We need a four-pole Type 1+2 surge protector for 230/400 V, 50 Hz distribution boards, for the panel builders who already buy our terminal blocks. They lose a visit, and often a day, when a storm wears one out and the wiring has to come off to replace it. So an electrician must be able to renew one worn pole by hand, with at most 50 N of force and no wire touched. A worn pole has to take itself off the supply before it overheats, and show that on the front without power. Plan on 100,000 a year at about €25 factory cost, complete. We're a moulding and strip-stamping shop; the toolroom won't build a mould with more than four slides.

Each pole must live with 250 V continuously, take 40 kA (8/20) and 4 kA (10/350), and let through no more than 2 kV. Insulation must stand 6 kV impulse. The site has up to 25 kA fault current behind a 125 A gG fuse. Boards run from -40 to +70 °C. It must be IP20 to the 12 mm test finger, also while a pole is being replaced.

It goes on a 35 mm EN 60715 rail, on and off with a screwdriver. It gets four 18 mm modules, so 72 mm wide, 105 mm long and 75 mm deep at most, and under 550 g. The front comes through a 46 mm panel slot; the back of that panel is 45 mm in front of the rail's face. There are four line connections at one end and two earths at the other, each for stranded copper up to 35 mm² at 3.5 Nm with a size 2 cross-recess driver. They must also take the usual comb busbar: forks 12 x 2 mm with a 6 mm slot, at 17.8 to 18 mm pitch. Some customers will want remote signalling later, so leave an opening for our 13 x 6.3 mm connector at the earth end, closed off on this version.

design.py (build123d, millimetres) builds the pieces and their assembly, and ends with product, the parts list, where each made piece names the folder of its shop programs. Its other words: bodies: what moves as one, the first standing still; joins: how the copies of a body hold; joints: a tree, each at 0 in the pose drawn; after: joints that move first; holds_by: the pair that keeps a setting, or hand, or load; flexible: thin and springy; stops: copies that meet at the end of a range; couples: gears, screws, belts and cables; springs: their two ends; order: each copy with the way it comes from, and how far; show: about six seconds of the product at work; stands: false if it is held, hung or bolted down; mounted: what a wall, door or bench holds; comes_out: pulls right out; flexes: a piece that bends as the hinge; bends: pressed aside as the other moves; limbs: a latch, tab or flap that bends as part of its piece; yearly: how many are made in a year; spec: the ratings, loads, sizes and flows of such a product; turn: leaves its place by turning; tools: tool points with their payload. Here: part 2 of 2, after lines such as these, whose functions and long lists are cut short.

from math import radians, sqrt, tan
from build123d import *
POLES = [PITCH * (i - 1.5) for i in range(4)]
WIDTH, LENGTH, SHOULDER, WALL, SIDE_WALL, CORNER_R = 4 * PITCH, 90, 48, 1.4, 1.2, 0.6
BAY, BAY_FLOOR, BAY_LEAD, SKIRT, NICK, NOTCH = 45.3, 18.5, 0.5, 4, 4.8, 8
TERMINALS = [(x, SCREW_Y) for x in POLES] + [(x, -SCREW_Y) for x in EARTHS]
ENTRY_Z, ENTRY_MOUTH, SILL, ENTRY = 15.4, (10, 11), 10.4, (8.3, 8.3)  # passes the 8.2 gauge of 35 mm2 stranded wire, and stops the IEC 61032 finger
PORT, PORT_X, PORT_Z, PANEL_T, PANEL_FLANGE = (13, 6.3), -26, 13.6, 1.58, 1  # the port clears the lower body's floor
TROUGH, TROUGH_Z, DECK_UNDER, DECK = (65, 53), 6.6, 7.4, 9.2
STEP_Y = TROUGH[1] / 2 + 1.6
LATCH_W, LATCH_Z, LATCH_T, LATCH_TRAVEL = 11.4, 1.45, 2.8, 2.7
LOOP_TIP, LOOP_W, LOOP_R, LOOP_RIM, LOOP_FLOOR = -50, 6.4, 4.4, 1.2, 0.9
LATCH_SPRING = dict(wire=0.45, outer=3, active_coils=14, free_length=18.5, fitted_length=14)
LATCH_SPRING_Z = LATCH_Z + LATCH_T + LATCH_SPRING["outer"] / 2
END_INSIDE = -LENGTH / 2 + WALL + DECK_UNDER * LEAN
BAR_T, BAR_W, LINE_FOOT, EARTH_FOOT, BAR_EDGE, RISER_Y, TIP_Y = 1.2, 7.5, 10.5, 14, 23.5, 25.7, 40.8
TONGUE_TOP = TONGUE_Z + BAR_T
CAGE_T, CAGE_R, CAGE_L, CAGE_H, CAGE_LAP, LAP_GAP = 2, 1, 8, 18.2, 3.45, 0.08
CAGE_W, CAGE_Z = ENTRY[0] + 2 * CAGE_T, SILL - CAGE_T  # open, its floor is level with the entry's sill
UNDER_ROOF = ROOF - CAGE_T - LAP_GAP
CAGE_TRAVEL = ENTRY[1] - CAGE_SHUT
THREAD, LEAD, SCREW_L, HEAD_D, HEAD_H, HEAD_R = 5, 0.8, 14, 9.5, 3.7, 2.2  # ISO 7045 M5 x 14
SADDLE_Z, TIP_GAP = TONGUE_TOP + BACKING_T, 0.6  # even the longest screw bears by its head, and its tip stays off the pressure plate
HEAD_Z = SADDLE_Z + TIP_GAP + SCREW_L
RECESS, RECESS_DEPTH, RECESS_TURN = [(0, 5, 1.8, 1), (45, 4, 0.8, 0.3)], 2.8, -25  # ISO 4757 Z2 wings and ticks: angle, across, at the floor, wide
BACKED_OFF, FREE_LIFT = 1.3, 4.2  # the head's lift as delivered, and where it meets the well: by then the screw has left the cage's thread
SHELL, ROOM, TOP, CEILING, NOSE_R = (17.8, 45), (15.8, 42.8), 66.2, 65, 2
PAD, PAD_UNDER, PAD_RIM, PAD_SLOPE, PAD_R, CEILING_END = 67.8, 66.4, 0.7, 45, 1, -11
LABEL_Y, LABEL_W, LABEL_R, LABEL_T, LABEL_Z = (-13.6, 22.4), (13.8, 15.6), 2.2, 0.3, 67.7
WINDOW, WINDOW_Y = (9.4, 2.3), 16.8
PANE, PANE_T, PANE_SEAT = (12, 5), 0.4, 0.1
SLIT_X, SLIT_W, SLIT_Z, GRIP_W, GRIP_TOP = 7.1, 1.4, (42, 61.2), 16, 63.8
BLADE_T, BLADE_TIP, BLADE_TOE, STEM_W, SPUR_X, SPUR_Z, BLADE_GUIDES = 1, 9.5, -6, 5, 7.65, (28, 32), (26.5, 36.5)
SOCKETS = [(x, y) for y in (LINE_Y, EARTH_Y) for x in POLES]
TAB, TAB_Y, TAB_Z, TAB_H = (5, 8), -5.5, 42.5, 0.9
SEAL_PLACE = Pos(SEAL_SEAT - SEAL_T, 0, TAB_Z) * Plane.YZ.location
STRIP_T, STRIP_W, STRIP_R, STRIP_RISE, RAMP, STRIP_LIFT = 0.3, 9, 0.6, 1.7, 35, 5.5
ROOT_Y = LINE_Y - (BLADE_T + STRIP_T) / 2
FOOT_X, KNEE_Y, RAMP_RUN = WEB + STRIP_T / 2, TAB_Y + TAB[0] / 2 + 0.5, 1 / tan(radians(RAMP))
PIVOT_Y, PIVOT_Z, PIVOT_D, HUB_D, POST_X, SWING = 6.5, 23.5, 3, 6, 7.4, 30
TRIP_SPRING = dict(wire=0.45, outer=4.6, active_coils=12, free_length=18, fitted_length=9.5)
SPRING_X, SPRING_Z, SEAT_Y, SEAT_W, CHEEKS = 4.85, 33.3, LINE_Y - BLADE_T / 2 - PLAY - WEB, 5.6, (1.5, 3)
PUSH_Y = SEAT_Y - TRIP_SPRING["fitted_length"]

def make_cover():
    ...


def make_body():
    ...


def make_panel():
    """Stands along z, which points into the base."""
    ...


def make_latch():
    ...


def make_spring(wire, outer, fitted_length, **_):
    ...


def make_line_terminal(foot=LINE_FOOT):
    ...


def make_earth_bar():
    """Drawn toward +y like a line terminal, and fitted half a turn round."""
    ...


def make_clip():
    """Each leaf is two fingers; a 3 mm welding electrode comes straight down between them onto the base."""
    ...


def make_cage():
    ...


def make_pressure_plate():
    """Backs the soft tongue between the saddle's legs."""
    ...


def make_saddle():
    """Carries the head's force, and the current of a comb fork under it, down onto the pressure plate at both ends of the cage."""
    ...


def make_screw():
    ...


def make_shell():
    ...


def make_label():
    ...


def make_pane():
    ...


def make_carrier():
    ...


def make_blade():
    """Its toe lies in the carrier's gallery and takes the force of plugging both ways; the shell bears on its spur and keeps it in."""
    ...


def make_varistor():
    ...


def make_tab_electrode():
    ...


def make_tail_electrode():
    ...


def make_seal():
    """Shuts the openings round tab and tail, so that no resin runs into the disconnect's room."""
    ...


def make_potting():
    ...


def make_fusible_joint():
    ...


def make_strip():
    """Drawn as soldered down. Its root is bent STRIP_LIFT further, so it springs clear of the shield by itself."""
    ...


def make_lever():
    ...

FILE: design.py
if __name__ == "__main__":
    screw, cage, saddle, pressure_plate = make_screw(), make_cage(), make_saddle(), make_pressure_plate()
    terminal, clip, seal = make_line_terminal(), make_clip(), make_seal()
    shell, label, pane, carrier, blade = make_shell(), make_label(), make_pane(), make_carrier(), make_blade()
    varistor, tab_electrode, tail_electrode, potting = make_varistor(), make_tab_electrode(), make_tail_electrode(), make_potting()
    fusible_joint, strip, lever, trip_spring = make_fusible_joint(), make_strip(), make_lever(), make_spring(**TRIP_SPRING)
    assembly = Compound(children=[
        Location() * make_body(),  # Lower body-1
        Location() * make_cover(),  # Cover-1
        Location((PORT_X, -LENGTH / 2, PORT_Z), (-90, 0, 0)) * make_panel(),  # Blanking panel-1
        Location() * make_latch(),  # Rail latch-1
        Location((0, END_INSIDE, LATCH_SPRING_Z), (-90, 0, 0)) * make_spring(**LATCH_SPRING),  # Latch spring-1
        *[Location((x, 0, 0)) * terminal for x in POLES],  # Line terminal
        Location((0, 0, 0), 180) * make_earth_bar(),  # Earth bar-1
        *[Location((x, y, TROUGH_Z + BAR_T)) * clip for x, y in SOCKETS],  # Socket clip
        *[Location((x, y, CAGE_Z)) * cage for x, y in TERMINALS],  # Terminal cage
        *[Location((x, y, TONGUE_TOP)) * pressure_plate for x, y in TERMINALS],  # Pressure plate
        *[Location((x, y, SADDLE_Z)) * saddle for x, y in TERMINALS],  # Terminal saddle
        *[Location((x, y, HEAD_Z + BACKED_OFF), RECESS_TURN) * screw for x, y in TERMINALS],  # Terminal screw
        *[Location((x, 0, 0)) * carrier for x in POLES],  # Carrier
        *[Location((x, 0, 0)) * SEAL_PLACE * seal for x in POLES],  # Potting seal
        *[Location((x, 0, 0)) * varistor for x in POLES],  # Varistor
        *[Location((x, 0, 0)) * tab_electrode for x in POLES],  # Tab electrode
        *[Location((x, 0, 0)) * tail_electrode for x in POLES],  # Tail electrode
        *[Location((x, 0, 0)) * potting for x in POLES],  # Potting
        *[Location((x, y, 0)) * blade for x, y in SOCKETS],  # Plug blade
        *[Location((x + TAB_H, TAB_Y, TAB_Z)) * fusible_joint for x in POLES],  # Fusible joint
        *[Location((x, 0, TAB_Z)) * strip for x in POLES],  # Disconnect strip
        *[Location((x, 0, 0)) * lever for x in POLES],  # Trip lever
        *[Location((x + SPRING_X, PUSH_Y, SPRING_Z), (-90, 0, 0)) * trip_spring for x in POLES],  # Trip spring
        *[Location((x, 0, 0)) * shell for x in POLES],  # Cartridge shell
        *[Location((x, WINDOW_Y, PAD_UNDER + PANE_SEAT - PANE_T)) * pane for x in POLES],  # Window pane
        *[Location((x, 0, LABEL_Z)) * label for x in POLES],  # Face label
    ])


def put(copies, way, travel):
    return {"put": copies if isinstance(copies, list) else [copies], "from": way, "travel": travel}


def terminal_steps(conductor, clips, numbers, way):
    return [{"put": [conductor]}, put([f"Socket clip-{n}" for n in clips], UP, 15),
            put([f"Pressure plate-{n}" for n in numbers], UP, 5), put([f"Terminal cage-{n}" for n in numbers], way, 15),
            put([f"Terminal saddle-{n}" for n in numbers], UP, 10), put([f"Terminal screw-{n}" for n in numbers], UP, 20)]


def cartridge_steps(n):
    return [{"group": f"varistor {n}", "steps": [{"put": [f"Varistor-{n}"]}, put(f"Tab electrode-{n}", RIGHT, 15), put(f"Tail electrode-{n}", LEFT, 15)]},
            {"group": f"link {n}", "steps": [{"put": [f"Plug blade-{n}"]}, put(f"Disconnect strip-{n}", FRONT, 10)]},
            {"group": f"shell {n}", "steps": [{"put": [f"Cartridge shell-{n}"]}, put(f"Window pane-{n}", DOWN, 55)]},
            {"group": f"cartridge {n}", "steps": [
                {"put": [f"Carrier-{n}"]}, put(f"Potting seal-{n}", LEFT, 15), put(f"@varistor {n}", LEFT, 20), put(f"Plug blade-{n + 4}", RIGHT, 20),
                {"put": [f"Potting-{n}"], "in_place": "poured"}, put(f"Trip lever-{n}", RIGHT, 20), put(f"Fusible joint-{n}", RIGHT, 10),
                put(f"@link {n}", RIGHT, 20), put(f"Trip spring-{n}", RIGHT, 10), put(f"@shell {n}", UP, 55), put(f"Face label-{n}", UP, 5)]}]


UP, DOWN, RIGHT, LEFT, BACK, FRONT = [0, 0, 1], [0, 0, -1], [1, 0, 0], [-1, 0, 0], [0, 1, 0], [0, -1, 0]
EACH_POLE, EACH_TERMINAL = list(enumerate(POLES, 1)), list(enumerate(TERMINALS, 1))
TONGUES = [f"Line terminal-{n}" for n, _ in EACH_POLE] + 4 * ["Earth bar-1"]
SCREW_TURN = 360 * CAGE_TRAVEL / LEAD
GRIPS, PINCH = (("line", 1), ("earth", -1)), 3.4  # degrees that a grip bends in until it meets the carrier
WHITE, TIN = "#f1f0ea plastic", "tin"

product = {
    "name": "Four-pole Type 1+2 AC surge protector for DIN rail",
    "yearly": 100000,
    "pieces": {
        "Cover": {"folder": "cover", "material": "PC-ABS V0", "finish": WHITE},
        "Lower body": {"folder": "body", "material": "PC-ABS V0", "finish": WHITE},
        "Blanking panel": {"folder": "panel", "material": "PC-ABS V0", "finish": WHITE},
        "Rail latch": {"folder": "latch", "material": "acetal (POM)", "finish": "#17565f plastic"},
        "Latch spring": {"folder": "latch_spring", "material": "spring steel", "finish": "steel"},
        "Line terminal": {"folder": "line_terminal", "material": "copper ETP", "finish": TIN},
        "Earth bar": {"folder": "earth_bar", "material": "copper ETP", "finish": TIN},
        "Socket clip": {"folder": "clip", "material": "beryllium copper", "finish": TIN, "flexible": True},  # the grade is C17200, mill-hardened
        "Terminal cage": {"folder": "cage", "material": "steel DC01", "finish": "zinc steel",
                          "threads": [{"male": False, "d": THREAD, "pitch": LEAD, "from": [0, 0, CAGE_H], "to": [0, 0, UNDER_ROOF - CAGE_T / 2]}]},
        "Terminal saddle": {"folder": "saddle", "material": "brass C260", "finish": TIN},  # rolled hard
        "Pressure plate": {"folder": "pressure_plate", "material": "phosphor bronze", "finish": TIN},  # spring temper
        "Terminal screw": {"bought": "ISO7045 M5x14", "finish": "zinc steel"},  # class 8.8, recess Z
        "Carrier": {"folder": "carrier", "material": "PBT-GF30 V0", "finish": "#a8321e plastic"},
        "Varistor": {"bought": "zinc oxide varistor disc 34 x 34 x 4.5, silvered faces, 275 V AC, 50 kA, 0.1 W", "material": "ceramic ZnO varistor",
                     "finish": "silver", "grams": 29},
        "Tab electrode": {"folder": "tab_electrode", "material": "copper ETP", "finish": TIN},  # the tab's face stays bare: tin would lower the joint's melting point
        "Tail electrode": {"folder": "tail_electrode", "material": "copper ETP", "finish": TIN},
        "Potting seal": {"folder": "seal", "material": "foam", "finish": "grey rubber"},  # closed-cell silicone sponge
        "Potting": {"folder": "potting", "material": "cast epoxy", "finish": "#e6dfc8 plastic"},
        "Plug blade": {"folder": "blade", "material": "copper ETP", "finish": TIN},
        "Fusible joint": {"bought": "solder preform, pure indium, 157 C, 8 x 5 x 0.3", "material": "tin-free indium solder",
                          "finish": TIN, "grams": 0.1},  # bare indium, which looks like tin
        "Disconnect strip": {"folder": "strip", "material": "beryllium copper", "finish": TIN, "flexible": True},  # the grade is C17510, 48% IACS; bare where it meets the fusible joint
        "Trip lever": {"folder": "lever", "material": "PBT-GF30 V0", "finish": "#1f8a45 plastic"},
        "Trip spring": {"folder": "trip_spring", "material": "spring steel", "finish": "steel"},
        "Cartridge shell": {"folder": "shell", "material": "PC-ABS V0", "finish": WHITE},
        "Window pane": {"folder": "pane", "material": "PC", "finish": "clear"},
        "Face label": {"folder": "label", "material": "PC", "finish": "#c4101c plastic"},
    },
    "bodies": {
        "base": ["Lower body-1", "Cover-1"],
        "latch": ["Rail latch-1"],
        **{f"screw {n}": [f"Terminal screw-{n}"] for n, _ in EACH_TERMINAL},
        **{f"cage {n}": [f"Terminal cage-{n}"] for n, _ in EACH_TERMINAL},
        **{f"cartridge {n}": [f"Plug blade-{n + 4}"] + [f"{piece}-{n}" for piece in (
            "Carrier", "Varistor", "Tab electrode", "Tail electrode", "Potting seal", "Potting", "Plug blade", "Fusible joint",
            "Trip spring", "Cartridge shell", "Window pane", "Face label")] for n, _ in EACH_POLE},
        **{f"strip {n}": [f"Disconnect strip-{n}"] for n, _ in EACH_POLE},
        **{f"lever {n}": [f"Trip lever-{n}"] for n, _ in EACH_POLE},
    },
    "joins": [
        ["Cover-1", "Lower body-1", "snap"],
        *[[f"Socket clip-{n}", tongue, "weld"] for n, tongue in enumerate(TONGUES, 1)],  # resistance welds, in a jig that centres each clip
        *[[f"Pressure plate-{n}", TONGUES[n - 1], "solder"] for n, _ in EACH_TERMINAL],  # reflowed over its whole face
        *[[f"Tail electrode-{n}", f"Plug blade-{n + 4}", "solder"] for n, _ in EACH_POLE],
        *[[f"{a}-{n}", f"{b}-{n}", how] for n, _ in EACH_POLE for a, b, how in (
            ("Tab electrode", "Varistor", "solder"), ("Tail electrode", "Varistor", "solder"),  # reflowed
            ("Potting", "Carrier", "glue"), ("Potting", "Varistor", "glue"), ("Potting", "Potting seal", "glue"),  # the resin itself bonds as it cures
            ("Disconnect strip", "Plug blade", "solder"),  # tin-silver, which melts 64 K above the fusible joint
            ("Fusible joint", "Tab electrode", "solder"),
            ("Disconnect strip", "Fusible joint", "solder"),  # holds only until the cartridge trips
            ("Cartridge shell", "Carrier", "snap"),
            ("Face label", "Cartridge shell", "glue"), ("Window pane", "Cartridge shell", "glue"))],  # both films are self-adhesive
    ],
    "joints": [
        {"name": "latch", "type": "slide", "on": "base", "moves": "latch", "at": [0, -STEP_Y, LATCH_Z + LATCH_T / 2], "axis": FRONT,
         "range": [0, LATCH_TRAVEL]},
        *[{"name": f"screw {n}", "type": "turn-slide", "on": "base", "moves": f"screw {n}", "at": [x, y, HEAD_Z], "axis": DOWN,
           "range": {"turn": [0, SCREW_TURN], "slide": [BACKED_OFF - FREE_LIFT, BACKED_OFF]}, "holds_by": [f"Terminal screw-{n}", f"Terminal cage-{n}"]}
          for n, (x, y) in EACH_TERMINAL],
        *[{"name": f"cage {n}", "type": "slide", "on": "base", "moves": f"cage {n}", "at": [x, y, CAGE_Z], "axis": UP, "range": [0, CAGE_TRAVEL]}
          for n, (x, y) in EACH_TERMINAL],
        *[{"name": f"plug {n}", "type": "slide", "on": "base", "moves": f"cartridge {n}", "at": [x, 0, BAY_FLOOR], "axis": UP,
           "range": [0, SHOULDER - BLADE_TIP], "comes_out": True, "holds_by": [f"Socket clip-{n}", f"Plug blade-{n}"],
           "after": {f"{end} grip {n}": PINCH for end, _ in GRIPS}} for n, x in EACH_POLE],
        # the soldered strip holds the lever against its spring until the varistor's heat melts the joint; it swings once, with no reset
        *[{"name": f"trip {n}", "type": "hinge", "on": f"cartridge {n}", "moves": f"lever {n}", "at": [x + SPRING_X, PIVOT_Y, PIVOT_Z], "axis": RIGHT,
           "range": [0, SWING], "after": {f"lift {n}": STRIP_LIFT}, "holds_by": [f"Disconnect strip-{n}", f"Trip lever-{n}"]} for n, x in EACH_POLE],
        # the freed strip springs up along its length
        *[{"name": f"lift {n}", "type": "hinge", "on": f"cartridge {n}", "moves": f"strip {n}", "axis": UP, "range": [0, STRIP_LIFT],
           "at": [x + FOOT_X + STRIP_RISE, ROOT_Y, TAB_Z], "flexes": f"Disconnect strip-{n}"} for n, x in EACH_POLE],
    ],
    "limbs": [{"name": f"{end} grip {n}", "of": f"Cartridge shell-{n}", "at": [0, way * (SHELL[1] + ROOM[1]) / 4, SLIT_Z[1]], "axis": [-way, 0, 0],
               "box": [[-SLIT_X, way * SHELL[1] / 2 - 2, SLIT_Z[0] + SLIT_W / 2], [SLIT_X, way * SHELL[1] / 2 + 2, SLIT_Z[1]]], "range": [0, PINCH]}
              for n, _ in EACH_POLE for end, way in GRIPS],
    "stops": [
        {"joint": "latch", "at": 0, "between": ["Rail latch-1", "Lower body-1"]},
        {"joint": "latch", "at": LATCH_TRAVEL, "between": ["Rail latch-1", "Cover-1"]},
        *[{"joint": f"cage {n}", "at": at, "between": [f"Terminal cage-{n}", other]}
          for n, _ in EACH_TERMINAL for at, other in ((0, "Lower body-1"), (CAGE_TRAVEL, TONGUES[n - 1]))],
        *[{"joint": f"screw {n}.slide", "at": at, "between": [f"Terminal screw-{n}", other]}
          for n, _ in EACH_TERMINAL for at, other in ((BACKED_OFF, f"Terminal saddle-{n}"), (BACKED_OFF - FREE_LIFT, "Cover-1"))],
        *[{"joint": f"plug {n}", "at": 0, "between": [f"Cartridge shell-{n}", "Cover-1"]} for n, _ in EACH_POLE],
        *[{"joint": f"trip {n}", "at": SWING, "between": [f"Trip lever-{n}", f"Carrier-{n}"]} for n, _ in EACH_POLE],
    ],
    "couples": [{"follows": f"cage {n}", "drive": f"screw {n}.turn", "ratio": LEAD / 360,
                 "between": [f"Terminal cage-{n}", f"Terminal screw-{n}"]} for n, _ in EACH_TERMINAL],
    "bends": [[f"Socket clip-{n}", f"Plug blade-{n}"] for n in range(1, 9)],
    "springs": [
        {"copy": "Latch spring-1", "from": ["base", [0, END_INSIDE, LATCH_SPRING_Z]],
         "to": ["latch", [0, END_INSIDE + LATCH_SPRING["fitted_length"], LATCH_SPRING_Z]]},
        *[{"copy": f"Trip spring-{n}", "from": [f"cartridge {n}", [x + SPRING_X, SEAT_Y, SPRING_Z]], "to": [f"lever {n}", [x + SPRING_X, PUSH_Y, SPRING_Z]]}
          for n, x in EACH_POLE],
    ],
    "order": [
        *[{"group": f"line {n}", "steps": terminal_steps(f"Line terminal-{n}", [n], [n], BACK)} for n, _ in EACH_POLE],
        {"group": "earth", "steps": terminal_steps("Earth bar-1", [5, 6, 7, 8], [5, 6], FRONT)},
        {"group": "cover", "steps": [{"put": ["Cover-1"]}, {"put": ["Blanking panel-1"], "path": [[0, 5, 0], [0, 0, -20]]}]},
        *[step for n, _ in EACH_POLE for step in cartridge_steps(n)],
        {"put": ["Lower body-1"]},
        *[put(f"@line {n}", UP, 30) for n, _ in EACH_POLE],
        put("@earth", UP, 30), put("Rail latch-1", FRONT, 35),
        put("Latch spring-1", FRONT, 25), put("@cover", UP, 50),  # a thin blade keeps the spring pressed in while the cover goes on
        *[put(f"@cartridge {n}", UP, 60) for n, _ in EACH_POLE],
    ],
    "show": [
        {"move": {"latch": LATCH_TRAVEL}, "seconds": 0.5}, {"move": {"latch": 0}, "seconds": 0.3},
        {"move": {"screw 5.slide": BACKED_OFF, "screw 6.slide": BACKED_OFF, "screw 5.turn": SCREW_TURN / 4, "screw 6.turn": SCREW_TURN / 4}, "seconds": 1.5},
        {"move": {"lift 1": STRIP_LIFT}, "seconds": 0.2}, {"move": {"trip 1": SWING}, "seconds": 1},
        {"move": {"line grip 1": PINCH, "earth grip 1": PINCH}, "seconds": 0.5}, {"move": {"plug 1": SHOULDER - BLADE_TIP}, "seconds": 2},
    ],
    "stands": False,
    "mounted": ["Lower body-1"],  # its hooks take one lip of the rail and the latch the other
    "spec": {
        "size": [WIDTH, LENGTH / 2 - LOOP_TIP, LABEL_Z + LABEL_T], "grams": 470,
        "volts": 230, "hz": 50, "watts_lost": 0.4, "cooling": "air", "ip": 20, "celsius": [-40, 70],  # 230 V to earth, 400 V between poles
        "ka": 25,  # only behind a backup fuse of 125 A gG at most, which is the installation's
        "bil_kv": 6,  # of the insulation; fitted cartridges limit a surge to 1.5 kV
        "amps": 0.001,  # a pole's standing current; it carries no load, and surges to 50 kA
        "mates": [["Lower body-1", "DIN foot"], ["Cover-1", "comb terminal", [POLES[0], LENGTH / 2, SILL + ENTRY[1] / 2], BACK]],
        "swap": {"pull": UP, "grip": "Cartridge shell-1", "live": False, "tools": False},
        "loads": [{"joint": "screw 1.turn", "newton_metres": 3.5}],
        "work": [{"drive": "screw 1.turn", "by": "hand", "out": "cage 1", "travel": CAGE_TRAVEL}],  # through a screwdriver
    },
}
